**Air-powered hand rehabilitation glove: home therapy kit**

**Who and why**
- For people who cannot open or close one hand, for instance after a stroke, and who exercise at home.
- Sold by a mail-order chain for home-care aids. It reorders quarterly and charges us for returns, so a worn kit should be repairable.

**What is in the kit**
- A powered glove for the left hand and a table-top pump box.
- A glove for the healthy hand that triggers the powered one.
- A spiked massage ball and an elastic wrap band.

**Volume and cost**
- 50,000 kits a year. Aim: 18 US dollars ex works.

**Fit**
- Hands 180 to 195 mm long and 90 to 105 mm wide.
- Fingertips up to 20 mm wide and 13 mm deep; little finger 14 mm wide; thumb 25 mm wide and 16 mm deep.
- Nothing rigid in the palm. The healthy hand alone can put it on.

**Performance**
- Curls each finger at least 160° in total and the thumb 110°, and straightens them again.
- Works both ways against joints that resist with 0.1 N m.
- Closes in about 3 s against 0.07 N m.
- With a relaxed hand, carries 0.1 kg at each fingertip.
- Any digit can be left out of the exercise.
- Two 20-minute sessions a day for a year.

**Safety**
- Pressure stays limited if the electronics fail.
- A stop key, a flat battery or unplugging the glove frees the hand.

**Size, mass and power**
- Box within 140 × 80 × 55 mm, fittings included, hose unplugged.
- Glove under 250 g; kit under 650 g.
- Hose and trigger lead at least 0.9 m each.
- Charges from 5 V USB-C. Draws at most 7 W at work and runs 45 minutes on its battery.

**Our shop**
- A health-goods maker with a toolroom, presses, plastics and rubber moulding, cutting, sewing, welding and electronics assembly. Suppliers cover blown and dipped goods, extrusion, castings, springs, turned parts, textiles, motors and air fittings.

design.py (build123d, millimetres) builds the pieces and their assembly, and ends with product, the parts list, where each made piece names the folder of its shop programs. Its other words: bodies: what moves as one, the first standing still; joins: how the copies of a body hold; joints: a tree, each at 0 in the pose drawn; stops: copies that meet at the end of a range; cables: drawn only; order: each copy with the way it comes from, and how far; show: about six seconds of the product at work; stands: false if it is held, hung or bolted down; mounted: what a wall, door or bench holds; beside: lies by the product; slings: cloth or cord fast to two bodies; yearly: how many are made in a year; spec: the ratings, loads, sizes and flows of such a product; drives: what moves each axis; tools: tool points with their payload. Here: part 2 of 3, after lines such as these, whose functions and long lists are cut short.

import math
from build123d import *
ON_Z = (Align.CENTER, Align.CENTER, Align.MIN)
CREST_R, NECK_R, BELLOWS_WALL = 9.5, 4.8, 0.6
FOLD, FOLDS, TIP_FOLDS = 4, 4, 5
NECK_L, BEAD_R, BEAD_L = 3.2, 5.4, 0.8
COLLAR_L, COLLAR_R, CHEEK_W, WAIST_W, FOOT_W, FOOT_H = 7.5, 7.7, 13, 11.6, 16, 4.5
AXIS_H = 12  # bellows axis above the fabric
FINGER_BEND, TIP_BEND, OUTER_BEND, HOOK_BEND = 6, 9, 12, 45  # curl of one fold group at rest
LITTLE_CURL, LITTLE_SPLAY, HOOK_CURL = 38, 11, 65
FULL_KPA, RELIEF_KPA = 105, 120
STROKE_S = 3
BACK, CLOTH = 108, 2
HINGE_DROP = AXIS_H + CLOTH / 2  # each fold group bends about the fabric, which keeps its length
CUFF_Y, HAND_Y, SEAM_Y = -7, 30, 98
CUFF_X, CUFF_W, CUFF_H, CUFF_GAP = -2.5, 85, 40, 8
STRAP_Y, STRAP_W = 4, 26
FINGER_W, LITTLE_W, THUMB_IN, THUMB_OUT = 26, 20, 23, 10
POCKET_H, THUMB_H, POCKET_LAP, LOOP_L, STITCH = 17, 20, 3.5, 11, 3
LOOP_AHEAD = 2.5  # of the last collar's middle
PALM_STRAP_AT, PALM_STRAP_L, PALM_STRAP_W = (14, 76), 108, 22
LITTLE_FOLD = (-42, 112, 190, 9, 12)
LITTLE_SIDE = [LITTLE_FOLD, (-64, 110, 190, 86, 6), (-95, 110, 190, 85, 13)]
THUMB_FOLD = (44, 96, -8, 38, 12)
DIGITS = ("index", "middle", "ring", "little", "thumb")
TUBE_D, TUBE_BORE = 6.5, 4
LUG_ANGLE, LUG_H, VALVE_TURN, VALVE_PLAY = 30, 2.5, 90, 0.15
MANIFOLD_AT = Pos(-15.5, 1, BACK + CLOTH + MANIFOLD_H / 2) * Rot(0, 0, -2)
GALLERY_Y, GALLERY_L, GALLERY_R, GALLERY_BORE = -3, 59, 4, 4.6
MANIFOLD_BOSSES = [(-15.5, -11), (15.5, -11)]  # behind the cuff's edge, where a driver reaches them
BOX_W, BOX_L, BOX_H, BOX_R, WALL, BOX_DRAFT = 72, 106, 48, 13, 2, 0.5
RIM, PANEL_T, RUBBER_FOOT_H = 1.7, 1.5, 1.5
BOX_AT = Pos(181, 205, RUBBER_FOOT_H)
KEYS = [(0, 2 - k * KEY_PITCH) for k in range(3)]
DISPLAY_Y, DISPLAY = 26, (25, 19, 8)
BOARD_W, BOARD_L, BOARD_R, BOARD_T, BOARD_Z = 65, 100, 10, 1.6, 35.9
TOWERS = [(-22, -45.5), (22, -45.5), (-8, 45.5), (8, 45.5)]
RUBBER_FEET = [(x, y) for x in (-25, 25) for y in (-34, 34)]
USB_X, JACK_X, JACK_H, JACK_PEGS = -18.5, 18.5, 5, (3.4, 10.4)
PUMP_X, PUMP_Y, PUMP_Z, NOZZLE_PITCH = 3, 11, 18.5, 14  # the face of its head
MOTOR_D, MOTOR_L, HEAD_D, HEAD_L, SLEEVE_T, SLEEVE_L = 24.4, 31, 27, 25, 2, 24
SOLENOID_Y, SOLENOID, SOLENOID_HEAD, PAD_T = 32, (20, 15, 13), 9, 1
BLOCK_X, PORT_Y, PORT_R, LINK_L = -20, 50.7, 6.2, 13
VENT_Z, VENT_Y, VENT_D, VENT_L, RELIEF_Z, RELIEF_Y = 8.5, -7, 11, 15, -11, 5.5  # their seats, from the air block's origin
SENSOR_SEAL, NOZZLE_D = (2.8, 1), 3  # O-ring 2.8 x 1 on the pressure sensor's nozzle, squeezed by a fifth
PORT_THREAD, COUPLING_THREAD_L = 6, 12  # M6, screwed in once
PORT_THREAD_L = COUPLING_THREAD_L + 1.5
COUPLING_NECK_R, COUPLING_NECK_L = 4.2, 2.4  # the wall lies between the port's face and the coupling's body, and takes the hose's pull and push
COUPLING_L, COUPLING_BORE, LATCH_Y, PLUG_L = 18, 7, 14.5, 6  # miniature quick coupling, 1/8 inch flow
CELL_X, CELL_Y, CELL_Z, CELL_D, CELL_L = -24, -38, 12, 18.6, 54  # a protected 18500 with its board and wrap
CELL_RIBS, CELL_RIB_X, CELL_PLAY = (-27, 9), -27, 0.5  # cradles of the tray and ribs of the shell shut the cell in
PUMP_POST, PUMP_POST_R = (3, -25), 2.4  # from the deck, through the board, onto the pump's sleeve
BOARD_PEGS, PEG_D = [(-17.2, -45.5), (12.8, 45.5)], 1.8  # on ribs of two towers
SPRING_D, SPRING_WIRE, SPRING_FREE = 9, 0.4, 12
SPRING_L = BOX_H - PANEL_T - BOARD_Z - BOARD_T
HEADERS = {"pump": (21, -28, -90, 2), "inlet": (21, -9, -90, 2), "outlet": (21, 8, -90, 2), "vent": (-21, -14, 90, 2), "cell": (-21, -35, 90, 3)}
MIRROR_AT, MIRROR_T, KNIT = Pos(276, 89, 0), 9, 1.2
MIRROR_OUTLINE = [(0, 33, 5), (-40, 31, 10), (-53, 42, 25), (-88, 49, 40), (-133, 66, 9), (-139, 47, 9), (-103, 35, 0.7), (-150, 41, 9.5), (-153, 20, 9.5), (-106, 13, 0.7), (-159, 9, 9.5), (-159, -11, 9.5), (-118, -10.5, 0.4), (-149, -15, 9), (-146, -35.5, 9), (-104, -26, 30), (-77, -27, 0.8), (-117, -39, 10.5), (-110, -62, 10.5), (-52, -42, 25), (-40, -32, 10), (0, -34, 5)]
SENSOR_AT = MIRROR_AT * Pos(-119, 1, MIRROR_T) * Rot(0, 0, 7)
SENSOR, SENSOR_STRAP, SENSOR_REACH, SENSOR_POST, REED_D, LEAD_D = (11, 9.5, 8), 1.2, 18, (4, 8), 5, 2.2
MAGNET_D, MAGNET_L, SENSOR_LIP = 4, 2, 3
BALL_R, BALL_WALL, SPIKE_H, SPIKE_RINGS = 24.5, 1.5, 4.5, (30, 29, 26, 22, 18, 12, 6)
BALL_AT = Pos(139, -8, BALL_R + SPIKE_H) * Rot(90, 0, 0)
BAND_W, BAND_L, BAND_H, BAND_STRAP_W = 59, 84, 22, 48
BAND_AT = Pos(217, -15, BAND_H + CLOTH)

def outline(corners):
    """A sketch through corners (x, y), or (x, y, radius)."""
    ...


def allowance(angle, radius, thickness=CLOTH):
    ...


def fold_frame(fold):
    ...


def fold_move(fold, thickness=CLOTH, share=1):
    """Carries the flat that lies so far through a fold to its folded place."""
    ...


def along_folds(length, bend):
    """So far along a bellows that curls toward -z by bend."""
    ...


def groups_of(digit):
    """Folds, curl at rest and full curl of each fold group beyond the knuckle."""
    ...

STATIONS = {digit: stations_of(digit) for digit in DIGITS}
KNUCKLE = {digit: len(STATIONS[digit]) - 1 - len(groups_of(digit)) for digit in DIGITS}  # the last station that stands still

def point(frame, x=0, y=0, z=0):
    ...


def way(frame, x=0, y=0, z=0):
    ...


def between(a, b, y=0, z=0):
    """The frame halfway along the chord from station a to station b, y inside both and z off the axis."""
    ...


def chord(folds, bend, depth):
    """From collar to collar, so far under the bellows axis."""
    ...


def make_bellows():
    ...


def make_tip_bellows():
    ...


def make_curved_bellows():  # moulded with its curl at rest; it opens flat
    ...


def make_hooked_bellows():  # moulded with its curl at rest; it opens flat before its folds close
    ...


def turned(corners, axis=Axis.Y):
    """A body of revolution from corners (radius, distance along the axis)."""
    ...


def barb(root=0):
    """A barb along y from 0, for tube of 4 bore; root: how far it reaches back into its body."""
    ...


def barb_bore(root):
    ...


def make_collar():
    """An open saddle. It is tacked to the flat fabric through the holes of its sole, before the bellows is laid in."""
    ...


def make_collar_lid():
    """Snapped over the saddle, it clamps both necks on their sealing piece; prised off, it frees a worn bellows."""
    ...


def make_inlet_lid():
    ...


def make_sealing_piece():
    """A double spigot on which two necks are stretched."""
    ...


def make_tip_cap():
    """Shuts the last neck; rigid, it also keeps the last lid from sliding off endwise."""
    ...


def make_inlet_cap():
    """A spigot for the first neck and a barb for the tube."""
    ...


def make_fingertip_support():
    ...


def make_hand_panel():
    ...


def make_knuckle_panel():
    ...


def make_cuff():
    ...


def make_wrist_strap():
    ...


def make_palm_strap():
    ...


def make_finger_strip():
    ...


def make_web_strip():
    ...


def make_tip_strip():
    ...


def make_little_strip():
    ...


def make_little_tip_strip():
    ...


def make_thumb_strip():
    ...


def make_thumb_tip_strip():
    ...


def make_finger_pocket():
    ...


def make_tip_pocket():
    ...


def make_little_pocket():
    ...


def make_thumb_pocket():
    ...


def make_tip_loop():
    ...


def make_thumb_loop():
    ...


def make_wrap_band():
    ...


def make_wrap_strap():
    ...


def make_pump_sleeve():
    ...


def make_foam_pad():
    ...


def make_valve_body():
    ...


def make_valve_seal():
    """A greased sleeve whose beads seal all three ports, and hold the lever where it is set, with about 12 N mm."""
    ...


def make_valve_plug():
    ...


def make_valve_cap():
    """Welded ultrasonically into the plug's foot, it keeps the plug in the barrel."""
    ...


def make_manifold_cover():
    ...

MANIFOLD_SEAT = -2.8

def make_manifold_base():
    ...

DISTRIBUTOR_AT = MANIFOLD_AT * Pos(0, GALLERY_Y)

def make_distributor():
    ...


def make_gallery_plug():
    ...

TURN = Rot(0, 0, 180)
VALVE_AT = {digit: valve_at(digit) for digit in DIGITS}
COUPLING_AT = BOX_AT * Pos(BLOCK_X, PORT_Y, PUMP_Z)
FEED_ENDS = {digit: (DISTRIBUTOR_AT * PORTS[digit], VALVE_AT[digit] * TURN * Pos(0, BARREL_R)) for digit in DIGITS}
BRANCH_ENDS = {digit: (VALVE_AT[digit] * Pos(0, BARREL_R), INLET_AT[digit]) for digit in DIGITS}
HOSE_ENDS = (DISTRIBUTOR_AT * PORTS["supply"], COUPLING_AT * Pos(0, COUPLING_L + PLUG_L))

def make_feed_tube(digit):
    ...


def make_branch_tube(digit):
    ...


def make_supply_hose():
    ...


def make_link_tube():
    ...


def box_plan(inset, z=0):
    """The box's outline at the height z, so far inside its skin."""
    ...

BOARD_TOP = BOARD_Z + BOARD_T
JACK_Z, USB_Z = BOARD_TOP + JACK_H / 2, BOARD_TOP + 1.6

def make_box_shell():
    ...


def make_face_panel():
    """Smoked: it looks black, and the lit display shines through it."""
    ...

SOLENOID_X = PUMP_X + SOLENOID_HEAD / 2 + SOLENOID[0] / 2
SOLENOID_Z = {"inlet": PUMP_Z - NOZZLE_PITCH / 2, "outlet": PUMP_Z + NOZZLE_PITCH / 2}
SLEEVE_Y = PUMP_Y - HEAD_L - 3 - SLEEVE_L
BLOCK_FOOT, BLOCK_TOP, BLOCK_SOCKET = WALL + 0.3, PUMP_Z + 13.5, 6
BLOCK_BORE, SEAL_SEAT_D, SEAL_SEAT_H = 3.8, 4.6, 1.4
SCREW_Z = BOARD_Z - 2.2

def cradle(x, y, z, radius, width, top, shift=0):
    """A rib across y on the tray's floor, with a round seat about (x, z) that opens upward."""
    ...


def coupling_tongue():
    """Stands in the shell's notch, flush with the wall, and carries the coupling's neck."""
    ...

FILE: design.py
def make_box_tray():
    shelf = SOLENOID_Z["inlet"] - SOLENOID[2] / 2 - PAD_T
    with BuildPart() as tray:
        extrude(box_plan(WALL + 0.15), WALL + 2.5, taper=1)
        extrude(box_plan(WALL + 1.5, WALL), 2.5, mode=Mode.SUBTRACT)
        with BuildSketch(Plane.XY.offset(1)):
            with Locations(*((x - 0.4, y) for x, y in BOARD_PEGS)):
                Rectangle(3.6, 2.6)
        extrude(amount=BOARD_Z - 1, taper=BOX_DRAFT)
        with Locations(*TOWERS):  # towers that carry the board and take the screws
            Cone(4.6, 4.2, BOARD_Z, align=ON_Z)
            Cone(3.1, 2.75, SCREW_Z, align=ON_Z, mode=Mode.SUBTRACT)
            Cylinder(1.5, BOARD_Z, align=ON_Z, mode=Mode.SUBTRACT)
        seat = MOTOR_D / 2 + 0.7 * SLEEVE_T
        add([cradle(PUMP_X, SLEEVE_Y + y, PUMP_Z, seat, 2 * seat + 5, PUMP_Z + 5) for y in (4, SLEEVE_L - 4)])
        with Locations(*((x, y, BOARD_Z) for x, y in BOARD_PEGS)):
            Cone(PEG_D / 2, PEG_D / 2 - 0.1, BOARD_T - 0.2, align=ON_Z)
        for y in CELL_RIBS:  # low toward the wall, high toward the pump
            add(cradle(CELL_X, y, CELL_Z, CELL_D / 2 + 0.05, CELL_D, CELL_Z - 4))
            add(cradle(CELL_X, y, CELL_Z, CELL_D / 2 + 0.05, 12.5, CELL_Z + 3, shift=6.25))
        with BuildSketch(Plane.XY.offset(1)):  # the cell's end stops; the second carries the vent valve
            with Locations((CELL_X + 1, CELL_Y - CELL_PLAY - 0.6)):
                Rectangle(14, 1.2)
        extrude(amount=CELL_Z - 4, taper=BOX_DRAFT)
        add(cradle(BLOCK_X, CELL_Y + CELL_L + CELL_PLAY + 0.85, PUMP_Z + VENT_Z, VENT_D / 2 + 0.05, VENT_D + 3, PUMP_Z + VENT_Z - 2))
        add(coupling_tongue())
        with Locations((BLOCK_X, SOLENOID_Y, 1)):  # socket for the air block's foot
            Cone(GALLERY_R + 1.4, GALLERY_R + 1.3, BLOCK_SOCKET + 0.5, align=ON_Z)
        with Locations((BLOCK_X, SOLENOID_Y, WALL)):
            Cone(GALLERY_R + 0.05, GALLERY_R + 0.12, BLOCK_SOCKET, align=ON_Z, mode=Mode.SUBTRACT)
        with BuildSketch(Plane.XY.offset(WALL)):  # open toward the relief valve
            with Locations((BLOCK_X, SOLENOID_Y + 3.5)):
                Rectangle(3 * GALLERY_R, 5)
        extrude(amount=BLOCK_SOCKET, taper=-1, mode=Mode.SUBTRACT)
        with BuildSketch(Plane.XY.offset(1)):  # pocket for the two solenoid valves
            with Locations((SOLENOID_X - 1, SOLENOID_Y)), GridLocations(0, SOLENOID[1] + 1.7, 1, 2):
                Rectangle(10, 1.5)
        extrude(amount=SOLENOID_Z["outlet"], taper=BOX_DRAFT)
        with BuildSketch(Plane.XY.offset(1)):
            with Locations((SOLENOID_X, SOLENOID_Y)), GridLocations(5, 0, 3, 1):
                Rectangle(1.3, SOLENOID[1] - 3)
        extrude(amount=shelf - 1, taper=BOX_DRAFT)
        with BuildSketch():  # the pump breathes through these slots
            with Locations((PUMP_X - 3, 0)), GridLocations(0, 4.5, 1, 6):
                SlotOverall(20, 1.8)
        extrude(amount=WALL, mode=Mode.SUBTRACT)
    return tray.part


def block_gallery():
    """Down the air block, from the seat of the pressure sensor's O-ring."""
    top, floor = BLOCK_TOP - PUMP_Z, BLOCK_FOOT - PUMP_Z + 2
    return turned([(0, floor), (BLOCK_BORE / 2 - 0.25, floor), (BLOCK_BORE / 2, top - SEAL_SEAT_H), (SEAL_SEAT_D / 2, top - SEAL_SEAT_H), (SEAL_SEAT_D / 2, top - 0.25), (SEAL_SEAT_D / 2 + 0.25, top), (0, top)], Axis.Z)


def make_air_block(tapped=True):
    """Joins the hose, the three solenoid valves, the relief valve and the pressure sensor; its origin is on the gallery, at the hose's height."""
    low, top, reach = BLOCK_FOOT - PUMP_Z, BLOCK_TOP - PUMP_Z, PORT_Y - SOLENOID_Y
    barbs = [Pos(GALLERY_R, 0, z - PUMP_Z) * Rot(0, 0, -90) for z in SOLENOID_Z.values()]
    seats = [(Pos(0, 0, VENT_Z) * TURN, -VENT_Y), (Pos(0, 0, RELIEF_Z), RELIEF_Y)]
    mouth = [(PORT_THREAD / 2, reach - PORT_THREAD_L), (PORT_THREAD / 2, reach)] if tapped else [(2.58, reach)]  # M6
    with BuildPart() as block:
        add(turned([(0, low), (GALLERY_R, low + 0.3), (GALLERY_R, top), (0, top)], Axis.Z))
        add(turned([(0, 0), (PORT_R, 0), (PORT_R - 0.2, reach - 1), (COUPLING_NECK_R + 0.3, reach), (0, reach)]))
        add([frame * turned([(0, 0), (3.5, 0), (3.4, face), (0, face)]) for frame, face in seats])
        add([frame * barb(1.5) for frame in barbs])
        add(block_gallery(), mode=Mode.SUBTRACT)
        add([frame * barb_bore(GALLERY_R - 1) for frame in barbs], mode=Mode.SUBTRACT)
        add(turned([(0, 0), (1.4, 0), (1.42, 2.6), (2.42, 2.6), (2.45, reach - PORT_THREAD_L), *mouth, (0, reach)]), mode=Mode.SUBTRACT)
        add([frame * turned([(0, 0), (1.15, 0), (1.2, face - 3), (2.05, face - 3), (2.08, face), (0, face)]) for frame, face in seats], mode=Mode.SUBTRACT)
    return block.part


BOARD_NOTCH_X, BOARD_NOTCH_W = CELL_RIB_X + 0.8, 3


def make_control_board():
    with BuildPart() as board:
        with BuildSketch():
            RectangleRounded(BOARD_W, BOARD_L, BOARD_R)
            with Locations(*TOWERS):
                Circle(1.6, mode=Mode.SUBTRACT)
            with Locations(*((JACK_X, BOARD_L / 2 - y) for y in JACK_PEGS)):
                Circle(0.75, mode=Mode.SUBTRACT)
            with Locations(*BOARD_PEGS):
                Circle(PEG_D / 2 + 0.1, mode=Mode.SUBTRACT)
            with Locations(PUMP_POST):
                Circle(PUMP_POST_R + 0.6, mode=Mode.SUBTRACT)
            with Locations(*((BOARD_NOTCH_X, y) for y in CELL_RIBS)):
                SlotOverall(BOARD_W / 2, BOARD_NOTCH_W, align=(Align.MAX, Align.CENTER), mode=Mode.SUBTRACT)
        extrude(amount=BOARD_T)
    return board.part


def make_touch_spring():
    with BuildPart() as spring:
        Cylinder(SPRING_D / 2, SPRING_L, align=ON_Z)
        Cylinder(SPRING_D / 2 - SPRING_WIRE, SPRING_L, align=ON_Z, mode=Mode.SUBTRACT)
    return spring.part


# ---------------------------------------------------------------- bought units of the pump box


def make_pump():
    """Along y, from the face of its head."""
    nozzles = [Pos(0, 0, side * NOZZLE_PITCH / 2) for side in (1, -1)]
    back = -HEAD_L - MOTOR_L
    with BuildPart() as pump:
        add(turned([(0, back - 1.5), (3.2, back - 1.5), (3.2, back), (MOTOR_D / 2, back, 1), (MOTOR_D / 2, -HEAD_L), (HEAD_D / 2, -HEAD_L), (HEAD_D / 2, -9), (HEAD_D / 2 - 0.5, -8.5), (HEAD_D / 2, -8), (HEAD_D / 2, 0, 1), (0, 0)]))
        add([frame * barb(1) for frame in nozzles])
        add([frame * barb_bore(4) for frame in nozzles], mode=Mode.SUBTRACT)
        with Locations((8, back - 0.7, 4), (8, back - 0.7, -4)):  # terminals
            Box(2, 1.6, 0.5)
    return pump.part


def make_solenoid_valve():
    """Common port toward -y, switched port toward -x, vent in its tail."""
    length, width, height = SOLENOID
    ports = [Pos(0, -6) * TURN, Pos(-SOLENOID_HEAD / 2, 0) * Rot(0, 0, 90)]
    with BuildPart() as valve:
        Box(SOLENOID_HEAD, 12, 12)
        with Locations(((SOLENOID_HEAD + length) / 2, 0, 0)):
            Box(length, width, height)
            Box(length - 3, width, height - 2.4, mode=Mode.SUBTRACT)
            Cylinder(height / 2 - 1.1, length, rotation=(0, 90, 0))
        with Locations((SOLENOID_HEAD / 2 + length + 2, 0, 0)):
            Cylinder(1.5, 4, rotation=(0, 90, 0))
            Cylinder(0.9, 4, rotation=(0, 90, 0), mode=Mode.SUBTRACT)
        add([frame * barb(1) for frame in ports])
        add([frame * barb_bore(3) for frame in ports], mode=Mode.SUBTRACT)
    return valve.part


def spigot_valve(diameter, length):
    """Along -y from the face of its seat, with a spigot of 4."""
    with BuildPart() as valve:
        add(turned([(0, -length), (diameter / 2 - 0.7, -length), (diameter / 2, 1 - length), (diameter / 2, 0), (2, 0), (2, 2.8), (0, 2.8)]))
        add(turned([(0, -3), (1, -3), (1, 2.8), (0, 2.8)]), mode=Mode.SUBTRACT)
    return valve.part


def make_relief_valve():
    return spigot_valve(8, 11)


def make_vent_solenoid():
    return spigot_valve(VENT_D, VENT_L)


def make_pressure_sensor():
    """It hangs under the board, its nozzle in the air block."""
    body = BOARD_Z - BLOCK_TOP - 0.3
    with BuildPart() as sensor:
        Box(7, 7, body, align=(Align.CENTER, Align.CENTER, Align.MAX))
        with GridLocations(0, 2.54, 1, 3):  # six leads
            Box(10.6, 0.5, 0.25, align=(Align.CENTER, Align.CENTER, Align.MAX))
        add(turned([(0.5, -body - 4), (NOZZLE_D / 2 - 0.3, -body - 4), (NOZZLE_D / 2, -body - 3.4), (NOZZLE_D / 2, -body), (0.5, -body)], Axis.Z))
    return sensor.part


def make_sensor_seal():
    with BuildPart() as ring:
        Torus(sum(SENSOR_SEAL) / 2, SENSOR_SEAL[1] / 2)
    return ring.part


def make_hose_coupling():
    """The socket: M6 with a bonded face seal. Pressing its button drops the latch out of the plug's groove, and a spring throws the plug out."""
    bore, floor = COUPLING_BORE / 2, COUPLING_NECK_L + 2.5
    with BuildPart() as coupling:
        add(turned([(0, -COUPLING_THREAD_L), (2.4, -COUPLING_THREAD_L), (PORT_THREAD / 2, 0.6 - COUPLING_THREAD_L), (PORT_THREAD / 2, 0), (COUPLING_NECK_R, 0), (COUPLING_NECK_R, COUPLING_NECK_L), (6.5, COUPLING_NECK_L), (6.5, COUPLING_L, 0.8), (0, COUPLING_L)]))
        with BuildSketch(Plane.XZ.offset(-COUPLING_NECK_L)):  # flats for a spanner of 12
            with GridLocations(14, 0, 2, 1):
                Rectangle(2, 10)
        extrude(amount=-6, mode=Mode.SUBTRACT)
        with Locations((0, LATCH_Y, 5)):
            Box(7, 1, 3.5, align=ON_Z)
        with BuildSketch(Plane.XY.offset(8.5)):
            with Locations((0, LATCH_Y - 3)):
                RectangleRounded(9, 8, 2)
        extrude(amount=1)
        add(turned([(0, -COUPLING_THREAD_L), (1.5, -COUPLING_THREAD_L), (1.5, floor), (bore, floor), (bore, COUPLING_L - 0.5), (bore + 0.5, COUPLING_L), (0, COUPLING_L)]), mode=Mode.SUBTRACT)
        with Locations((0, LATCH_Y, 0.6 - bore)):
            Box(5, 0.8, 1.5, align=(Align.CENTER, Align.CENTER, Align.MAX))
    return coupling.part


def make_hose_plug():
    """It swivels in the socket and has no valve, so that pulling it frees the hand."""
    nose, tip, end = COUPLING_BORE / 2 - 0.05, COUPLING_NECK_L + 3, COUPLING_L + PLUG_L
    seal = [(nose, tip + 2.5), (nose + 0.08, tip + 2.9), (nose + 0.08, tip + 3.5), (nose, tip + 3.9)]  # its O-ring
    groove = [(nose, LATCH_Y - 0.5), (nose - 0.7, LATCH_Y - 0.5), (nose - 0.7, LATCH_Y + 0.7), (nose, LATCH_Y + 0.7)]
    with BuildPart() as plug:
        add(turned([(0, tip), (nose - 0.8, tip), (nose, tip + 1.5), *seal, *groove, (nose, COUPLING_L + 0.2), (5, COUPLING_L + 0.2), (5, end, 1), (0, end)]))
        add(Pos(0, end) * barb(1))
        add(Pos(0, end) * barb_bore(end - tip), mode=Mode.SUBTRACT)
    return plug.part


def make_cell():
    with BuildPart() as cell:
        add(turned([(0, 0), (CELL_D / 2, 0, 1), (CELL_D / 2, CELL_L, 1), (0, CELL_L)]))
    return cell.part


def make_display():
    with BuildPart() as display:
        Box(*DISPLAY, align=ON_Z)
        with BuildSketch(Plane.XY.offset(DISPLAY[2])):
            with GridLocations(12.7, 0, 2, 1):
                with GridLocations(0, 6.3, 1, 3):
                    SlotOverall(5, 1.2)
                with GridLocations(6.6, 6.3, 2, 2):
                    SlotOverall(4.8, 1.2, rotation=90)
        extrude(amount=-0.2, mode=Mode.SUBTRACT)
    return display.part


def make_jack():
    """For a 3.5 mm plug; its mouth at y = 0."""
    with BuildPart() as jack:
        with Locations((0, -8.2, 0)):
            Box(6, 12.4, JACK_H)
        add(turned([(0, -3), (2.45, -3), (2.45, 0), (0, 0)]))
        add(turned([(0, -14.2), (1.75, -14.2), (1.75, 0), (0, 0)]), mode=Mode.SUBTRACT)
    return jack.part


JACK_AT = BOX_AT * Pos(JACK_X, BOARD_L / 2, JACK_Z)
JACK_PLUG_L = 22


def make_jack_plug():
    with BuildPart() as plug:
        add(turned([(0, -14), (1, -14), (1.5, -12.6), (1.25, -11), (1.77, -10), (1.77, 0), (3.4, 0), (3.4, 14), (2, 16), (1.8, JACK_PLUG_L), (0, JACK_PLUG_L)]))
    return plug.part


HEADER_L, HEADER_H = 7.6, 4.8


def make_header(poles):
    """JST PH, side entry, hanging under the board with its mouth toward +y."""
    with BuildPart() as header:
        with Locations((0, 0, -HEADER_H / 2)):
            Box(2 * poles + 1.9, HEADER_L, HEADER_H)
        with Locations((0, 1, -HEADER_H / 2)):
            Box(2 * poles + 0.9, HEADER_L - 2, HEADER_H - 1.2, mode=Mode.SUBTRACT)
        with Locations((0, 1, -HEADER_H)):  # keyway
            Box(2 * poles - 2.6, HEADER_L - 2, 2, mode=Mode.SUBTRACT)
    return header.part


def make_lead_plug(poles):
    with BuildPart() as plug:
        with Locations((0, 1, -HEADER_H / 2)):
            Box(2 * poles + 0.94, HEADER_L - 2, HEADER_H - 1.2)
        with Locations((0, HEADER_L / 2 + 0.6, -HEADER_H / 2)):
            Box(2 * poles + 1.8, 1.2, HEADER_H - 0.6)
        with Locations((0, 1, 0.5 - HEADER_H)):  # key
            Box(2 * poles - 2.8, HEADER_L - 2, 0.8)
    return plug.part


def make_tapping_screw(d, length):
    head = round(1.9 * d, 1) / 2
    with BuildPart() as screw:
        add(turned([(0, -length), (0.1 * d, -length), (d / 2, 0.8 * d - length), (d / 2, 0), (head, 0), (head, 0.48 * d), (0.67 * head, 0.83 * d), (0, 0.83 * d)], Axis.Z))
        with Locations((0, 0, 0.83 * d)):
            for turn in (0, 90):
                Box(d, 0.2 * d, d, rotation=(0, 0, turn), mode=Mode.SUBTRACT)
    return screw.part


def make_rubber_foot():
    with BuildPart() as foot:
        add(turned([(0, -RUBBER_FOOT_H), (3.35, -RUBBER_FOOT_H), (4, 0), (0, 0)], Axis.Z))
    return foot.part


# ---------------------------------------------------------------- mirror glove and ball


def make_mirror_glove():
    """A bought stretch-knit glove, lying flat and unstretched."""
    with BuildPart() as glove:
        extrude(outline(MIRROR_OUTLINE), MIRROR_T)
        fillet(glove.edges().group_by(Axis.Z)[0] + glove.edges().group_by(Axis.Z)[-1], 3.5)
        with BuildSketch(Plane.XY.offset(KNIT + 0.6)):
            add(outline(MIRROR_OUTLINE))
            offset(amount=-2)
            Rectangle(12, 54)
        extrude(amount=MIRROR_T - 2 * KNIT - 1.2, mode=Mode.SUBTRACT)
        with BuildSketch(Plane.XY.offset(MIRROR_T)):  # ribbed cuff
            with Locations((-24, -0.5)), GridLocations(0, 4, 1, 14):
                Rectangle(38, 1.4)
        extrude(amount=-0.6, mode=Mode.SUBTRACT)
    return glove.part


SENSOR_AXIS = SENSOR[2] / 2 + 0.2
MAGNET_X = -SENSOR_REACH - 1.2  # the face toward the switch


def reed_bore():
    """Through the sensor's block, from the lead's end; it grips the switch."""
    return Pos(0, 0, SENSOR_AXIS) * Rot(0, 0, -90) * turned([(0, -SENSOR[0] / 2 - 0.1), (REED_D / 2 - 0.2, -SENSOR[0] / 2 - 0.1), (REED_D / 2 - 0.12, SENSOR[0] / 2), (0, SENSOR[0] / 2)])


def magnet_pocket():
    """From the post's far face; a lip keeps the magnet in."""
    depth, radius = SENSOR_POST[0] + SENSOR_REACH + MAGNET_X, MAGNET_D / 2 - 0.05
    return Pos(MAGNET_X, 0, SENSOR_AXIS) * Rot(0, 0, 90) * turned([(0, 0), (radius, 0), (radius, MAGNET_L), (radius - 0.2, MAGNET_L + 0.1), (radius - 0.2, depth), (0, depth)])


def make_sensor_base():
    """One soft moulding. Its strap bends with the finger, by 9% at a right angle, and swings the magnet's post away from the switch, which nothing touches."""
    length, width, height = SENSOR
    near, far = length / 2 + SENSOR_LIP, -SENSOR_REACH - SENSOR_POST[0] - SENSOR_LIP
    with BuildPart() as base:
        extrude(outline([(near, -width / 2, 2), (near, width / 2, 2), (far, width / 2, 3), (far, -width / 2, 3)]), SENSOR_STRAP)
        for x, plan in ((0, (length, width - 0.4)), (-SENSOR_REACH - SENSOR_POST[0] / 2, SENSOR_POST)):
            with BuildPart() as block:
                with BuildSketch(Plane.XY.offset(SENSOR_STRAP)):
                    with Locations((x, 0)):
                        RectangleRounded(*plan, 0.8)
                extrude(amount=height - SENSOR_STRAP, taper=1)
                fillet(block.faces().sort_by(Axis.Z)[-1].edges(), 0.6)
        add([reed_bore(), magnet_pocket()], mode=Mode.SUBTRACT)
        with BuildSketch():  # for the stitches, in the lips beyond block and post
            with Locations(*((x, y) for x in (near - 1.7, far + 1.7) for y in (-2.3, 2.3))):
                Circle(0.55)
        extrude(amount=SENSOR_STRAP, mode=Mode.SUBTRACT)
    return base.part


def make_mirror_switch():
    """A potted reed switch, sold with its lead on; its flange stops on the block."""
    rear = SENSOR[0] / 2
    with BuildPart() as switch:
        add(Pos(0, 0, SENSOR_AXIS) * Rot(0, 0, -90) * turned([(0, 1 - SENSOR_REACH), (REED_D / 2, 1 - SENSOR_REACH, 0.8), (REED_D / 2, rear), (REED_D / 2 + 0.4, rear), (REED_D / 2 + 0.4, rear + 0.8), (0, rear + 0.8)]))
    return switch.part


def make_sensor_magnet():
    with BuildPart() as magnet:
        Cylinder(MAGNET_D / 2, MAGNET_L, align=ON_Z)
        chamfer(magnet.edges().filter_by(GeomType.CIRCLE), 0.15)
    return magnet.part


def make_ball():
    """A bought massage ball: one seamless, air-filled skin, with a needle valve in place of the spike at one pole."""
    spike = turned([(0, BALL_R - 0.6), (1.9, BALL_R - 0.6), (0.8, BALL_R + SPIKE_H, 0.8), (0, BALL_R + SPIKE_H)], Axis.Z)
    valve = turned([(0, BALL_R - 6), (2, BALL_R - 6), (2, BALL_R + 0.3), (0.5, BALL_R + 0.3), (0, BALL_R - 1)], Axis.Z)
    step = 90 / (len(SPIKE_RINGS) + 0.5)
    turns = [Rot(0, 0, 360 * (k + 0.5) / count) * Rot(0, 90 - step * (ring + 0.5), 0) for ring, count in enumerate(SPIKE_RINGS) for k in range(count)]
    with BuildPart() as ball:
        Sphere(BALL_R)
        Sphere(BALL_R - BALL_WALL, mode=Mode.SUBTRACT)
        add([spike, Rot(0, 180, 0) * valve, *(Rot(0, flip, 0) * turn * spike for flip in (0, 180) for turn in turns)])
    return ball.part


# ---------------------------------------------------------------- where each copy sits, what holds it, and the order of assembly

PLACES, BODIES, JOINS = {}, {"hand": []}, []
JOINTS, STOPS, SLINGS, DRIVES, TOOLS = [], [], [], [], []
FLIP = Rot(0, 180, 0)
ON_BACK = Pos(0, 0, BACK)


def put(piece, place, *joins, body="hand"):
    """Notes a copy, its body and its joins (other copy, how), and gives its name."""
    PLACES.setdefault(piece, []).append(place)
    name = f"{piece}-{len(PLACES[piece])}"
    if body != "hand":
        BODIES.setdefault(body, []).append(name)
    JOINS.extend([name, other, how] for other, how in joins)
    return name


def step(names, direction=None, travel=60):
    names = [names] if isinstance(names, str) else names
    return {"put": names, "from": list(direction), "travel": travel} if direction else {"put": names}


UP, DOWN, AHEAD, ASTERN = (0, 0, 1), (0, 0, -1), (0, 1, 0), (0, -1, 0)

hand_panel = put("Hand panel", ON_BACK)
knuckle_panel = put("Knuckle panel", ON_BACK, (hand_panel, "sew"))
cuff = put("Cuff", ON_BACK * Pos(CUFF_X, 0), (hand_panel, "sew"))
wrist_strap = put("Wrist strap", ON_BACK * Pos(CUFF_X, STRAP_Y, CLOTH), (cuff, "sew"))
manifold_base = put("Manifold base", MANIFOLD_AT, (wrist_strap, "sew"))
PALM_Z = point(fold_move(LITTLE_SIDE[0]) * fold_move(LITTLE_SIDE[1]) * fold_move(LITTLE_SIDE[2])).Z
palm_strap = put("Palm strap", ON_BACK * Pos(*PALM_STRAP_AT, PALM_Z), (hand_panel, "sew"))

# The air pushes on 153 mm2, 13 above the fabric; at two thirds of the curl, where the hand grips, the folds of 85 Shore A take 0.035 N m of that for themselves.
# All open digits share one air line and move together; each fold group is listed as a drive of its own
FOLD_OUT, FOLD_IN, FOLD_SPRING = CREST_R - BELLOWS_WALL / 2, NECK_R - BELLOWS_WALL / 2, 0.035
BELLOWS_AREA = math.pi * (FOLD_OUT**2 + FOLD_OUT * FOLD_IN + FOLD_IN**2) / 3
RATED, PEAK = (round(kpa * 1e-6 * BELLOWS_AREA * HINGE_DROP - FOLD_SPRING, 2) for kpa in (FULL_KPA, RELIEF_KPA))
STRIPS = {"little": ("Little strip", "Little tip strip", "Little pocket", "Tip loop"), "thumb": ("Thumb strip", "Thumb tip strip", "Thumb pocket", "Thumb loop")}
CURLS, COLLARS, INLET_CAPS = {}, {}, {}


def body_of(digit, k):
    """What carries a digit's station k."""
    return f"{digit} {k - KNUCKLE[digit]}" if k > KNUCKLE[digit] else "hand"


def sew_digit(digit):
    """A digit's fabric with its empty collars, in the order of sewing."""
    stations, knuckle = STATIONS[digit], KNUCKLE[digit]
    last = len(stations) - 1
    strip_piece, tip_piece, pocket_piece, loop_piece = STRIPS.get(digit, ("Finger strip", "Tip strip", "Finger pocket", None))
    shift, height = ((THUMB_OUT - THUMB_IN) / 2, THUMB_H) if digit == "thumb" else (0, POCKET_H)
    panels = [hand_panel if station.position.Y < SEAM_Y else knuckle_panel for station in stations[: knuckle + 1]]
    collars = COLLARS[digit] = [put("Collar", station, (panel, "sew")) for station, panel in zip(stations, panels)]
    backs, pockets, strip, pocket = [], [], panels[-1], None
    for k, (_, bend, _) in enumerate(groups_of(digit), knuckle + 1):
        a, b, body, earlier = stations[k - 1], stations[k], body_of(digit, k), strip
        flat = between(a, b, z=-HINGE_DROP) * Pos(0, 0, CLOTH / 2)
        piece = tip_piece if k == last else "Web strip" if body == "middle 1" else strip_piece
        strip = put(piece, a * Pos(0, 0, -AXIS_H) if bend == HOOK_BEND else flat, (earlier, "sew"), (collars[-1], "sew"), body=body)
        collars.append(put("Collar", b, (strip, "sew"), body=body))
        SLINGS.append([strip, body_of(digit, k - 1), body])
        backs.append(step(strip, way(flat, z=-1), 40))
        if bend == HOOK_BEND:
            seat, reach = b * Pos(shift, LOOP_AHEAD, -AXIS_H - CLOTH - height), -LOOP_L / 2
            pocket = put(loop_piece, seat * FLIP, (strip, "sew"), body=body)
        elif k >= last - (1 if digit in STRIPS else 2):
            seat, reach = flat * Pos(shift, -POCKET_LAP + 2 * (k == last), -CLOTH - height), 3
            pocket = put("Tip pocket" if k == last else pocket_piece, seat * FLIP, *((cloth, "sew") for cloth in (strip, earlier, pocket) if cloth), body=body)
            SLINGS.append([pocket, body_of(digit, k - 1), body])
        else:
            continue
        pockets.append(step(pocket, way(seat, z=-1), 30))
    support = put("Fingertip support", seat * Pos(0, reach), (pocket, "sew"), body=body)
    pockets[-1:] = [{"group": f"{digit} tip", "steps": [step(pocket), step(support, way(seat, z=-1), 20)]}, step(f"@{digit} tip", way(seat, z=-1), 30)]
    return [*backs, *(step(collar, way(station, z=1), 20) for collar, station in zip(collars, stations)), *pockets]


def lay_actuator(digit):
    """A digit's chain of bellows, and the lids that shut it in; each fold group beyond the knuckle is a driven hinge."""
    stations, knuckle, groups, collars = STATIONS[digit], KNUCKLE[digit], groups_of(digit), COLLARS[digit]
    last = len(stations) - 1
    fitting, fittings, chain = INLET_CAPS[digit], [], []
    lids = [step(put("Inlet lid", stations[0], (collars[0], "snap")), way(stations[0], z=1), 20)]
    for k in range(1, last + 1):
        a, b, body = stations[k - 1], stations[k], body_of(digit, k)
        folds, bend, full = groups[k - knuckle - 1] if k > knuckle else (FOLDS, OUTER_BEND * (digit == "thumb"), 0)
        middle = a * Rot(0, 0 if k > knuckle else 90, 0) * Pos(0, COLLAR_L / 2) * along_folds(folds * FOLD / 2, bend / 2)
        piece = {HOOK_BEND: "Hooked bellows", OUTER_BEND: "Curved bellows"}.get(bend)
        folded_part = put(piece or ("Tip bellows" if k == last else "Bellows"), middle if piece else between(a, b, y=(COLLAR_L - NECK_L) / 2), (fitting, "press"), body=body)
        chain.append({"put": [folded_part], "in_place": "threaded"})
        fitting = put("Sealing piece" if k < last else "Tip cap", b, (folded_part, "press"), body=body)
        fittings.append(step(fitting, way(b, z=1), 20))
        lids.append(step(put("Collar lid", b, (collars[k], "snap"), body=body), way(b, z=1), 20))
        if k > knuckle:
            axis = way(middle * Rot(0, LITTLE_SPLAY * (digit == "little" and k < last), 0), x=-1)
            CURLS[body] = (-bend, full - bend)
            JOINTS.append({"name": body, "type": "hinge", "on": body_of(digit, k - 1), "moves": body, "at": list(point(middle, z=-HINGE_DROP)), "axis": list(axis), "range": list(CURLS[body]), "flexes": folded_part})
            DRIVES.append({"joint": body, "by": [collars[k - 1], folded_part], "rated": RATED, "peak": PEAK, "speed": round(full / STROKE_S, 1)})
    TOOLS.append({"on": fitting, "at": list(point(stations[-1], z=-AXIS_H - 10)), "payload_kg": 0.1})
    return [*fittings, *chain, *lids]  # in the shop the limp chain is strung and leak-tested first, and laid in as one


def lay_valve(digit):
    """A quarter-turn valve between its two tubes; open with the lever along the tube."""
    frame, name = VALVE_AT[digit], f"{digit} valve"
    feed = put(f"{digit.capitalize()} feed tube", FEED_ENDS[digit][0], (distributor, "press"))
    barrel = put("Valve body", frame, (feed, "press"))
    branch = put(f"{digit.capitalize()} tube", BRANCH_ENDS[digit][0], (barrel, "press"))
    INLET_CAPS[digit] = put("Inlet cap", STATIONS[digit][0], (branch, "press"))
    seal, plug = put("Valve seal", frame), put("Valve plug", frame, body=name)
    cap = put("Valve cap", frame, (plug, "weld"), body=name)
    JOINTS.append({"name": name, "type": "hinge", "on": "hand", "moves": name, "at": list(frame.position), "axis": list(way(frame, z=1)), "range": [0, VALVE_TURN], "holds_by": [seal, plug]})
    STOPS.extend({"joint": name, "at": at, "between": [plug, barrel]} for at in (0, VALVE_TURN))
    valve = [step(barrel), step(seal, way(frame, z=1), 20), step(plug, way(frame, z=1), 20), step(cap, way(frame, z=-1), 10)]
    return feed, {"group": name, "steps": [*valve, step(branch, way(frame, y=1), 12), step(INLET_CAPS[digit], way(STATIONS[digit][0], y=1), 12)]}


# All sewing is done before anything that holds air comes near the needle.
LAID = DIGITS[::-1]
glove_steps = [step(hand_panel), step(knuckle_panel, AHEAD), *(each for digit in LAID for each in sew_digit(digit))]
glove_steps += [{"group": "cuff", "steps": [step(cuff), step(wrist_strap, AHEAD), step(manifold_base, UP)]}, step("@cuff", ASTERN, 100), step(palm_strap, DOWN, 30)]
distributor = put("Distributor", DISTRIBUTOR_AT)
gallery_plugs = [put("Gallery plug", DISTRIBUTOR_AT * Rot(0, turn, 0) * Pos(0, 0, GALLERY_L / 2), (distributor, "glue")) for turn in (90, -90)]
harness = [step(distributor), step(gallery_plugs[0], way(MANIFOLD_AT, x=1), 10), step(gallery_plugs[1], way(MANIFOLD_AT, x=-1), 10)]
thumb_feed, thumb_valve = lay_valve("thumb")
for digit in LAID[1:]:
    feed, valve = lay_valve(digit)
    harness += [step(feed, way(MANIFOLD_AT, y=1), 12), valve, step(f"@{digit} valve", way(VALVE_AT[digit], y=1), 12)]
hose = put("Supply hose", HOSE_ENDS[0], (distributor, "press"))
hose_plug = put("Hose plug", COUPLING_AT, (hose, "press"))
manifold_cover = put("Manifold cover", MANIFOLD_AT)
manifold_screws = [put("Manifold screw", MANIFOLD_AT * Pos(x, y, MANIFOLD_SEAT) * FLIP) for x, y in MANIFOLD_BOSSES]
glove_steps += [
    {"group": "harness", "steps": harness}, step("@harness", UP, 30), thumb_valve, step("@thumb valve", way(STATIONS["thumb"][0], z=1), 30),
    *({"put": [tube], "in_place": "threaded"} for tube in (thumb_feed, hose)),  # each is bent and pushed onto its barbs
    step(hose_plug, ASTERN, 12), step(manifold_cover, UP), step(manifold_screws, DOWN),
    *(each for digit in LAID for each in lay_actuator(digit)),
]

# The pump box. Inlet and outlet valve off: the pump draws from the hose and blows into the room, so the hand opens. Both on: the hand closes.
# The vent valve is held shut while the pump works; without current it joins the hose to the room, which ends pressure and suction alike.
# Cell and pump are shut in between the tray's cradles and the shell's ribs; pads and sleeve are foam tape, which keeps them quiet.
in_box = lambda x, y, z: BOX_AT * Pos(x, y, z)
tray = put("Box tray", BOX_AT)
feet = [put("Rubber foot", in_box(x, y, 0), (tray, "glue")) for x, y in RUBBER_FEET]
pump = put("Pump", in_box(PUMP_X, PUMP_Y, PUMP_Z))
sleeve = put("Pump sleeve", in_box(PUMP_X, SLEEVE_Y, PUMP_Z) * Rot(0, 190, 0) * Pos(-1, 0, MOTOR_D / 2 + SLEEVE_T), (pump, "glue"), (tray, "glue"))
air_block = put("Air block", in_box(BLOCK_X, SOLENOID_Y, PUMP_Z))
vent = put("Vent solenoid", in_box(BLOCK_X, SOLENOID_Y + VENT_Y, PUMP_Z + VENT_Z), (air_block, "glue"))
relief = put("Relief valve", in_box(BLOCK_X, SOLENOID_Y + RELIEF_Y, PUMP_Z + RELIEF_Z) * TURN, (air_block, "glue"))
sensor_seal = put("Sensor seal", in_box(BLOCK_X, SOLENOID_Y, BLOCK_TOP - SEAL_SEAT_H + SENSOR_SEAL[1] / 2))
solenoids, pads, pump_links, block_links = [], [], [], []
for name, z in SOLENOID_Z.items():
    pads.append(put("Foam pad", in_box(SOLENOID_X, SOLENOID_Y, z - SOLENOID[2] / 2), (solenoids[-1] if solenoids else tray, "glue")))
    solenoids.append(put(f"{name.capitalize()} solenoid", in_box(PUMP_X, SOLENOID_Y, z), (pads[-1], "glue")))
    pump_links.append(put("Link tube", in_box(PUMP_X, PUMP_Y + 1, z), (pump, "press"), (solenoids[-1], "press")))
    block_links.append(put("Link tube", in_box(BLOCK_X + GALLERY_R + 0.75, SOLENOID_Y, z) * Rot(0, 0, -90), (air_block, "press"), (solenoids[-1], "press")))
cell_pads = [put("Foam pad", in_box(CELL_X, sum(CELL_RIBS) / 2 + y, WALL + PAD_T) * Rot(0, 0, 90), (tray, "glue")) for y in (-8.5, 8.5)]
cell = put("Cell", in_box(CELL_X, CELL_Y, CELL_Z), *((pad, "glue") for pad in cell_pads))
board = put("Control board", in_box(0, 0, BOARD_Z))
on_board = [put("Touch spring", in_box(x, y, BOARD_TOP), (board, "solder")) for x, y in KEYS]
on_board += [put("Display", in_box(0, DISPLAY_Y, BOARD_TOP), (board, "solder")), jack := put("Jack", JACK_AT, (board, "solder"))]
pressure_sensor = put("Pressure sensor", in_box(BLOCK_X, SOLENOID_Y, BOARD_Z), (board, "solder"))

HEADER_AT = {name: in_box(x, y, BOARD_Z) * Rot(0, 0, turn) for name, (x, y, turn, _) in HEADERS.items()}
headers = {name: put("Cell header" if name == "cell" else "Header", frame, (board, "solder")) for name, frame in HEADER_AT.items()}
lead_plugs = {name: put("Cell plug" if name == "cell" else "Lead plug", frame, (headers[name], "press")) for name, frame in HEADER_AT.items()}  # held by their friction locks
shell = put("Box shell", BOX_AT)
face_panel = put("Face panel", in_box(0, 0, BOX_H), (shell, "glue"))
box_screws = [put("Box screw", in_box(x, y, SCREW_Z) * FLIP) for x, y in TOWERS]
coupling = put("Hose coupling", COUPLING_AT, (hose_plug, "snap"))
jack_plug = put("Jack plug", JACK_AT, (jack, "press"))  # held by the jack's contact springs
box_steps = [
    step(tray), step(feet, DOWN, 10), step(cell_pads, UP), step(cell, UP),
    {"group": "air unit", "steps": [
        step(solenoids[0]), step(pads[0], DOWN, 10), step(pads[1], UP, 10), step(solenoids[1], UP, 20),
        step(block_links, (-1, 0, 0), 20), step(pump_links, ASTERN, 20),
        step(air_block, (-1, 0, 0), 20), step(sensor_seal, UP, 10), step(vent, ASTERN, 10), step(relief, AHEAD, 20), step(coupling, AHEAD, 30), step(pump, ASTERN, 20), step(sleeve, ASTERN, 40)]},
    step("@air unit", UP),
    {"group": "board", "steps": [step(board), step(on_board, UP, 20), step([pressure_sensor, *headers.values()], DOWN, 20)]},
    step("@board", UP), *(step(lead_plugs[name], way(frame, y=1), 12) for name, frame in HEADER_AT.items()),  # from the open sides, with the board on its pegs
    step(shell, UP), step(face_panel, UP, 20), step(box_screws, DOWN), step(jack_plug, AHEAD, 30),
]

mirror_glove = put("Mirror glove", MIRROR_AT)
sensor_base = put("Sensor base", SENSOR_AT, (mirror_glove, "sew"))
mirror_switch = put("Mirror switch", SENSOR_AT, (sensor_base, "press"))
magnet = put("Sensor magnet", SENSOR_AT * Pos(MAGNET_X, 0, SENSOR_AXIS) * Rot(0, -90, 0), (sensor_base, "press"))
ball = put("Ball", BALL_AT)
band = put("Wrap band", BAND_AT)
band_strap = put("Wrap strap", BAND_AT * Pos(0, 0, CLOTH), (band, "sew"))

ORDER = [
    *glove_steps,
    {"group": "box", "steps": box_steps}, step("@box", ASTERN, 30),
    {"group": "mirror glove", "steps": [step(mirror_glove), step(sensor_base, UP, 20), step(magnet, way(SENSOR_AT, x=-1), 10), step(mirror_switch, way(SENSOR_AT, x=1), 30)]}, step("@mirror glove", UP),
    step(ball, UP),
    {"group": "band", "steps": [step(band), step(band_strap, AHEAD, 90)]}, step("@band", UP),
]


def wire(colour, name, pole, start, leave, *via):
    """A lead in the pump box: from its unit, round a loop of slack, and up the wall to its plug; points in the box's frame."""
    x, y, turn, poles = HEADERS[name]
    plug = Pos(x, y, BOARD_Z - HEADER_H / 2) * Rot(0, 0, turn) * Pos(2 * pole - poles + 1, HEADER_L / 2 + 1.2)
    through = [["hand", list(point(BOX_AT, *p))] for p in (start, *via, point(plug, 0, 5, -5), plug.position)]
    through[0].append(list(leave))
    through[-2].append(list(UP))
    through[-1].append(list(way(plug, y=-1)))
    return {"d": 1.1, "finish": f"{colour} plastic", "through": through}


WIRES = []
for pole, colour in enumerate(("red", "black")):
    x, side = SOLENOID_X + 6 + 1.8 * pole, 1 - 2 * pole
    WIRES += [
        wire(colour, "pump", pole, (PUMP_X + 9, PUMP_Y - HEAD_L - MOTOR_L - 0.9, PUMP_Z + 4 * side), (1, 0, 0), (16.3, -42, 17 + 4 * side), (23, -38.5, 12 + 2 * side), (29, -31 + side, 13 + side)),
        wire(colour, "inlet", pole, (x, SOLENOID_Y - 5.4, SOLENOID_Z["inlet"]), ASTERN, (x, 12, 7), (29 - side, -5 + side, 12)),
        wire(colour, "outlet", pole, (x, SOLENOID_Y - 5.4, SOLENOID_Z["outlet"]), ASTERN, (x - 1, 17, 20), (26, 10 + side, 14 + side)),
        wire(colour, "vent", pole, (BLOCK_X + side, SOLENOID_Y + VENT_Y - VENT_L, PUMP_Z + VENT_Z), ASTERN, (BLOCK_X + 2 + side, -3, 26), (-25, -12 - side, 23.5)),
    ]
for pole, colour in enumerate(("red", "black", "white")):  # they leave the wrap at the protection board's end
    WIRES.append(wire(colour, "cell", pole, (CELL_X + 5, CELL_Y + 0.8 + 1.3 * pole, CELL_Z + 7.6), UP, (CELL_X + 1, CELL_Y + 1 + 1.7 * pole, 25)))
LEAD_SLACK = [(354, 115), (354, 300), (342, 312), (330, 300), (330, 125), (318, 113), (306, 125), (304, 290)]  # on the table: the mirror glove's lead is a metre long
LEAD_RUN = [(190, 96, MIRROR_T + 1.2), (220, 107, MIRROR_T + 1.2), (256, 87, MIRROR_T + 1.2), (282, 76, MIRROR_T), (325, 78, 2), *((x, y, LEAD_D / 2) for x, y in LEAD_SLACK), (262, 328, 6), (212, 312, 28)]


def mirror_core(side):
    """One core of the twin lead from the mirror switch to its plug."""
    run = [point(SENSOR_AT, SENSOR[0] / 2 + 0.8, 0, SENSOR_AXIS), *map(Vector, LEAD_RUN), point(JACK_AT, y=JACK_PLUG_L)]
    headings = [way(SENSOR_AT, x=1), *((after - before).normalized() for before, after in zip(run, run[2:])), Vector(ASTERN)]
    return {"d": LEAD_D / 2, "finish": "black rubber", "through": [["hand", list(at + ahead.cross(Vector(UP)) * side * LEAD_D / 4), list(ahead)] for at, ahead in zip(run, headings)]}


def zigzag(points, colour="black", d=0.4):
    """A row of stitches through (body, point)."""
    return {"d": d, "finish": f"{colour} fabric", "through": [[body, [round(v, 2) for v in at]] for body, at in points]}


def on_back(x, y):
    """Where a point of the flat back panels lies, once they are folded."""
    for fold in (LITTLE_FOLD, THUMB_FOLD):
        share = point(fold_frame(fold).inverse(), x, y).X / allowance(*fold[3:]) + 0.5
        if share > 0:
            return point(ON_BACK * fold_move(fold, share=min(share, 1)), x, y, 0.2)
    return point(ON_BACK, x, y, 0.2)


def edge_stitches(digit, x):
    """Along one edge of a digit's back, x from the bellows."""
    stations, knuckle, points = STATIONS[digit], KNUCKLE[digit], []
    for k, (folds, bend, _) in list(enumerate(groups_of(digit), knuckle + 1))[digit != "thumb" :]:
        if bend != HOOK_BEND:
            flat = between(stations[k - 1], stations[k], z=-AXIS_H)
            length, count = chord(folds, bend, AXIS_H), 2 * round(folds * FOLD / STITCH + 2)
            points += [(body_of(digit, k - (n < count / 2)), point(flat, x - math.copysign(0.2 + 1.6 * (n % 2), x), length * ((n + 0.5) / count - 0.5), 0.2)) for n in range(count)]
    return zigzag(points, "#4a2408", 0.35)


def butt_stitches(digit, k, x0, x1):
    """Across the seam under a collar, in the fabric's own colour."""
    count = round(2 * (x1 - x0 - 2) / STITCH)
    return zigzag(((body_of(digit, k), point(STATIONS[digit][k], x0 + 1 + (x1 - x0 - 2) * n / count, STITCH * (n % 2 - 0.5), -AXIS_H - 0.1)) for n in range(count + 1)), ORANGE_THREAD, 0.3)


def round_roll(frame, width, height, y, swing=0):
    """Stitches over the top of a flat roll and down both its sides; the frame is on its top."""
    half, radius = (width - height) / 2, height / 2 + 0.1
    count = round((2 * half + math.pi * radius) / (STITCH / 2 if swing else STITCH) / 2)
    places = []
    for n in range(-count, count + 1):
        run = (half + math.pi * radius / 2) * abs(n) / count
        angle = max(0, run - half) / radius
        places.append(("hand", point(frame, math.copysign(min(run, half) + radius * math.sin(angle), n), y + swing * (n % 2), radius * math.cos(angle) - height / 2)))
    return zigzag(places)


ORANGE_THREAD = "#f9962b"
EDGES = {digit: {"little": (-LITTLE_W / 2, LITTLE_W / 2), "thumb": (-THUMB_IN, THUMB_OUT)}.get(digit, (-FINGER_W / 2, FINGER_W / 2)) for digit in DIGITS}
STITCHES = [zigzag(("hand", on_back(x, SEAM_Y - 3 * (x > 55) + 2.2 * (-1) ** n)) for n in row for x in [2.2 * n - 58]) for row in (range(23), range(30, 58))]  # a collar covers the rest
STITCHES += [edge_stitches(digit, x) for digit in DIGITS for x in EDGES[digit]]
STITCHES += [butt_stitches(digit, k, *EDGES[digit]) for digit in DIGITS for k in range(KNUCKLE[digit] + (digit == "thumb"), len(STATIONS[digit]) - 1)]
for side in (1, -1):  # the bound edges of band, strap and cuff
    STITCHES += [
        round_roll(BAND_AT * Pos(0, 0, CLOTH), BAND_W + 2 * CLOTH, BAND_H + 2 * CLOTH, side * (BAND_STRAP_W / 2 - 3)),
        round_roll(BAND_AT, BAND_W, BAND_H, side * (BAND_L / 2 - 0.3), -side * 2.5),
        round_roll(ON_BACK * Pos(CUFF_X, STRAP_Y + STRAP_W / 2, CLOTH), CUFF_W + 2 * CLOTH, CUFF_H + 2 * CLOTH, side * (STRAP_W / 2 - 1.5)),
    ]
STITCHES.append(round_roll(ON_BACK * Pos(CUFF_X, CUFF_Y), CUFF_W, CUFF_H, 0.3, 2))
STITCHES.append(zigzag(("hand", point(MIRROR_AT, -3.5 - 2 * (n % 2), 1.4 * n - 0.5, MIRROR_T + 0.1)) for n in range(-20, 21)))  # the mirror glove's hem


def hand_pose(**share):
    """Each named digit so far from straight (0) to fully curled (1)."""
    return {name: round(low + share[name.split()[0]] * (high - low), 1) for name, (low, high) in CURLS.items() if name.split()[0] in share}


def copies(piece, part):
    return [place * part for place in PLACES[piece]]


if __name__ == "__main__":
    assembly = Compound(children=[
        *copies("Hand panel", make_hand_panel()),  # Hand panel
        *copies("Knuckle panel", make_knuckle_panel()),  # Knuckle panel
        *copies("Cuff", make_cuff()),  # Cuff
        *copies("Wrist strap", make_wrist_strap()),  # Wrist strap
        *copies("Palm strap", make_palm_strap()),  # Palm strap
        *copies("Finger strip", make_finger_strip()),  # Finger strip
        *copies("Web strip", make_web_strip()),  # Web strip
        *copies("Tip strip", make_tip_strip()),  # Tip strip
        *copies("Little strip", make_little_strip()),  # Little strip
        *copies("Little tip strip", make_little_tip_strip()),  # Little tip strip
        *copies("Thumb strip", make_thumb_strip()),  # Thumb strip
        *copies("Thumb tip strip", make_thumb_tip_strip()),  # Thumb tip strip
        *copies("Finger pocket", make_finger_pocket()),  # Finger pocket
        *copies("Tip pocket", make_tip_pocket()),  # Tip pocket
        *copies("Little pocket", make_little_pocket()),  # Little pocket
        *copies("Thumb pocket", make_thumb_pocket()),  # Thumb pocket
        *copies("Tip loop", make_tip_loop()),  # Tip loop
        *copies("Thumb loop", make_thumb_loop()),  # Thumb loop
        *copies("Fingertip support", make_fingertip_support()),  # Fingertip support
        *copies("Inlet cap", make_inlet_cap()),  # Inlet cap
        *copies("Bellows", make_bellows()),  # Bellows
        *copies("Curved bellows", make_curved_bellows()),  # Curved bellows
        *copies("Collar", make_collar()),  # Collar
        *copies("Collar lid", make_collar_lid()),  # Collar lid
        *copies("Inlet lid", make_inlet_lid()),  # Inlet lid
        *copies("Sealing piece", make_sealing_piece()),  # Sealing piece
        *copies("Tip bellows", make_tip_bellows()),  # Tip bellows
        *copies("Hooked bellows", make_hooked_bellows()),  # Hooked bellows
        *copies("Tip cap", make_tip_cap()),  # Tip cap
        *copies("Valve body", make_valve_body()),  # Valve body
        *copies("Valve plug", make_valve_plug()),  # Valve plug
        *copies("Valve cap", make_valve_cap()),  # Valve cap
        *copies("Valve seal", make_valve_seal()),  # Valve seal
        *copies("Index tube", make_branch_tube("index")),  # Index tube
        *copies("Middle tube", make_branch_tube("middle")),  # Middle tube
        *copies("Ring tube", make_branch_tube("ring")),  # Ring tube
        *copies("Little tube", make_branch_tube("little")),  # Little tube
        *copies("Thumb tube", make_branch_tube("thumb")),  # Thumb tube
        *copies("Index feed tube", make_feed_tube("index")),  # Index feed tube
        *copies("Middle feed tube", make_feed_tube("middle")),  # Middle feed tube
        *copies("Ring feed tube", make_feed_tube("ring")),  # Ring feed tube
        *copies("Little feed tube", make_feed_tube("little")),  # Little feed tube
        *copies("Thumb feed tube", make_feed_tube("thumb")),  # Thumb feed tube
        *copies("Distributor", make_distributor()),  # Distributor
        *copies("Gallery plug", make_gallery_plug()),  # Gallery plug
        *copies("Manifold base", make_manifold_base()),  # Manifold base
        *copies("Manifold cover", make_manifold_cover()),  # Manifold cover
        *copies("Manifold screw", make_tapping_screw(2.2, 6.5)),  # Manifold screw
        *copies("Supply hose", make_supply_hose()),  # Supply hose
        *copies("Hose plug", make_hose_plug()),  # Hose plug
        *copies("Hose coupling", make_hose_coupling()),  # Hose coupling
        *copies("Box tray", make_box_tray()),  # Box tray
        *copies("Rubber foot", make_rubber_foot()),  # Rubber foot
        *copies("Pump", make_pump()),  # Pump
        *copies("Pump sleeve", make_pump_sleeve()),  # Pump sleeve
        *copies("Inlet solenoid", make_solenoid_valve()),  # Inlet solenoid
        *copies("Outlet solenoid", make_solenoid_valve()),  # Outlet solenoid
        *copies("Foam pad", make_foam_pad()),  # Foam pad
        *copies("Link tube", make_link_tube()),  # Link tube
        *copies("Air block", make_air_block()),  # Air block
        *copies("Vent solenoid", make_vent_solenoid()),  # Vent solenoid
        *copies("Pressure sensor", make_pressure_sensor()),  # Pressure sensor
        *copies("Sensor seal", make_sensor_seal()),  # Sensor seal
        *copies("Relief valve", make_relief_valve()),  # Relief valve
        *copies("Cell", make_cell()),  # Cell
        *copies("Control board", make_control_board()),  # Control board
        *copies("Touch spring", make_touch_spring()),  # Touch spring
        *copies("Display", make_display()),  # Display
        *copies("Jack", make_jack()),  # Jack
        *copies("Header", make_header(2)),  # Header
        *copies("Lead plug", make_lead_plug(2)),  # Lead plug
        *copies("Cell header", make_header(3)),  # Cell header
        *copies("Cell plug", make_lead_plug(3)),  # Cell plug
        *copies("Box shell", make_box_shell()),  # Box shell
        *copies("Face panel", make_face_panel()),  # Face panel
        *copies("Box screw", make_tapping_screw(2.6, 10)),  # Box screw
        *copies("Jack plug", make_jack_plug()),  # Jack plug
        *copies("Mirror glove", make_mirror_glove()),  # Mirror glove
        *copies("Sensor base", make_sensor_base()),  # Sensor base
        *copies("Mirror switch", make_mirror_switch()),  # Mirror switch
        *copies("Sensor magnet", make_sensor_magnet()),  # Sensor magnet
        *copies("Ball", make_ball()),  # Ball
        *copies("Wrap band", make_wrap_band()),  # Wrap band
        *copies("Wrap strap", make_wrap_strap()),  # Wrap strap
    ])


def made(piece, material, finish, **more):
    return {piece: {"folder": piece.lower().replace(" ", "_"), "material": material, "finish": finish, **more}}


def bought(piece, name, material, finish, **more):
    return {piece: {"bought": name, "material": material, "finish": finish, **more}}


ORANGE, ORANGE_CLOTH, BLACK_CLOTH = "#f88a1e plastic", "#f9962b fabric", "#1b1b1f fabric"
M6 = {"d": PORT_THREAD, "pitch": 1}

product = {
    "name": "Pneumatic hand rehabilitation glove",
    "yearly": 50000,
    "pieces": {name: entry for piece in [
        *(made(name, "fabric", BLACK_CLOTH) for name in ("Hand panel", "Cuff", "Wrist strap", "Palm strap", "Wrap band", "Wrap strap")),
        *(made(name, "fabric", ORANGE_CLOTH) for name in ("Knuckle panel", "Finger strip", "Web strip", "Tip strip", "Little strip", "Little tip strip", "Thumb strip", "Thumb tip strip", "Finger pocket", "Tip pocket", "Little pocket", "Thumb pocket", "Tip loop", "Thumb loop")),
        *(made(name, "TPU", "black plastic", flexible=True) for name in ("Bellows", "Tip bellows", "Curved bellows", "Hooked bellows")),  # 85 Shore A
        *(made(name, "ABS", "black plastic") for name in ("Collar", "Sealing piece", "Inlet cap", "Tip cap")),
        *(made(name, "acetal (POM)", "black plastic") for name in ("Collar lid", "Inlet lid")),
        made("Valve body", "PP", "white plastic"), *(made(name, "acetal (POM)", "white plastic") for name in ("Valve plug", "Valve cap")), made("Valve seal", "rubber NBR", "black rubber"),
        *(made(name, "ABS", ORANGE) for name in ("Manifold cover", "Manifold base", "Box shell", "Box tray")),
        made("Distributor", "ABS", "white plastic"), made("Gallery plug", "ABS", "white plastic"),
        made("Air block", "ABS", "white plastic", threads=[{"male": False, **M6, "from": [0, PORT_Y - SOLENOID_Y, 0], "to": [0, PORT_Y - SOLENOID_Y - PORT_THREAD_L, 0]}]),
        made("Face panel", "PC", "#222226 plastic"), made("Control board", "FR4", "green plastic"), made("Touch spring", "spring steel", "tin"),
        made("Pump sleeve", "foam", "dark grey foam"), made("Foam pad", "foam", "dark grey foam"),
        made("Sensor base", "TPE", "black rubber"), made("Fingertip support", "TPE", "black rubber"),  # soft, since a fist presses the supports into the palm
        *(bought(name, "rubber air tube 4 x 6.5, cut to length", "rubber EPDM", "black rubber", tube=TUBE_D) for name in PLACES if name.endswith((" tube", " hose"))),
        bought("Pump", "diaphragm pressure and vacuum pump, size 370, 3.7 V 4.4 W, 4 L/min, +140 / -60 kPa", "steel", "zinc steel", grams=60),
        bought("Inlet solenoid", "3/2 solenoid air valve, normally open, 150 kPa, 3.7 V 0.8 W", "steel", "zinc steel", grams=16),
        bought("Outlet solenoid", "3/2 solenoid air valve, normally closed, 150 kPa, 3.7 V 0.8 W", "steel", "zinc steel", grams=16),
        bought("Vent solenoid", "2/2 solenoid vent valve, normally open, 150 kPa, 3.7 V 0.55 W, 4 mm spigot", "steel", "zinc steel", grams=7),
        bought("Relief valve", f"air relief valve {RELIEF_KPA} kPa, 4 mm spigot", "ABS", "blue plastic", grams=1),
        bought("Pressure sensor", "gauge pressure sensor XGZP6859A, -100 to +200 kPa, analogue, 3 V", "PA6", "black plastic", grams=0.4),
        bought("Sensor seal", "O-ring 2.8 x 1", "rubber NBR", "black rubber"),
        bought("Hose coupling", "quick coupling socket with thumb latch, 1/8 inch flow, M6 with face seal", "acetal (POM)", "black plastic", grams=4, threads=[{"male": True, **M6, "from": [0, 0, 0], "to": [0, -COUPLING_THREAD_L, 0]}]),
        bought("Hose plug", "quick coupling plug with O-ring, 1/8 inch flow, without valve, barb for 4 mm bore", "acetal (POM)", "black plastic", grams=1.5),
        bought("Cell", "lithium-ion cell 18500, 3.7 V 2000 mAh, with protection circuit and 10k thermistor", "steel", "blue plastic", grams=36),
        bought("Display", "LED display, two digits 0.56 inch, common cathode", "PC", "dark grey plastic", grams=4),
        bought("Jack", "3.5 mm jack socket PJ-320D", "PA6", "black plastic", grams=0.6),
        bought("Jack plug", "3.5 mm jack plug, moulded", "PVC", "black plastic", grams=2),
        bought("Header", "JST PH header S2B-PH-K, 2 A", "PA6", "white plastic"), bought("Cell header", "JST PH header S3B-PH-K, 2 A", "PA6", "white plastic"),
        bought("Lead plug", "JST PH plug PHR-2", "PA6", "white plastic"), bought("Cell plug", "JST PH plug PHR-3", "PA6", "white plastic"),
        bought("Mirror glove", "knitted stretch glove with ribbed cuff", "fabric", BLACK_CLOTH, grams=16),
        bought("Ball", "spiked massage ball 58 mm, rotationally moulded, air-filled", "PVC", "#f9722c rubber", grams=21),
        bought("Mirror switch", "potted reed switch 5 x 23 with lead, normally closed, 30 V 0.2 A; a magnet within 5 mm holds it open", "PA6", "black plastic", grams=1),
        bought("Sensor magnet", "neodymium disc magnet 4 x 2", "steel", "nickel", grams=0.2),
        {"Box screw": {"bought": "TAPPING 2.6x10"}, "Manifold screw": {"bought": "TAPPING 2.2x6.5"}, "Rubber foot": {"bought": "FOOT 8x1.5"}},
    ] for name, entry in piece.items()},
    "bodies": BODIES,
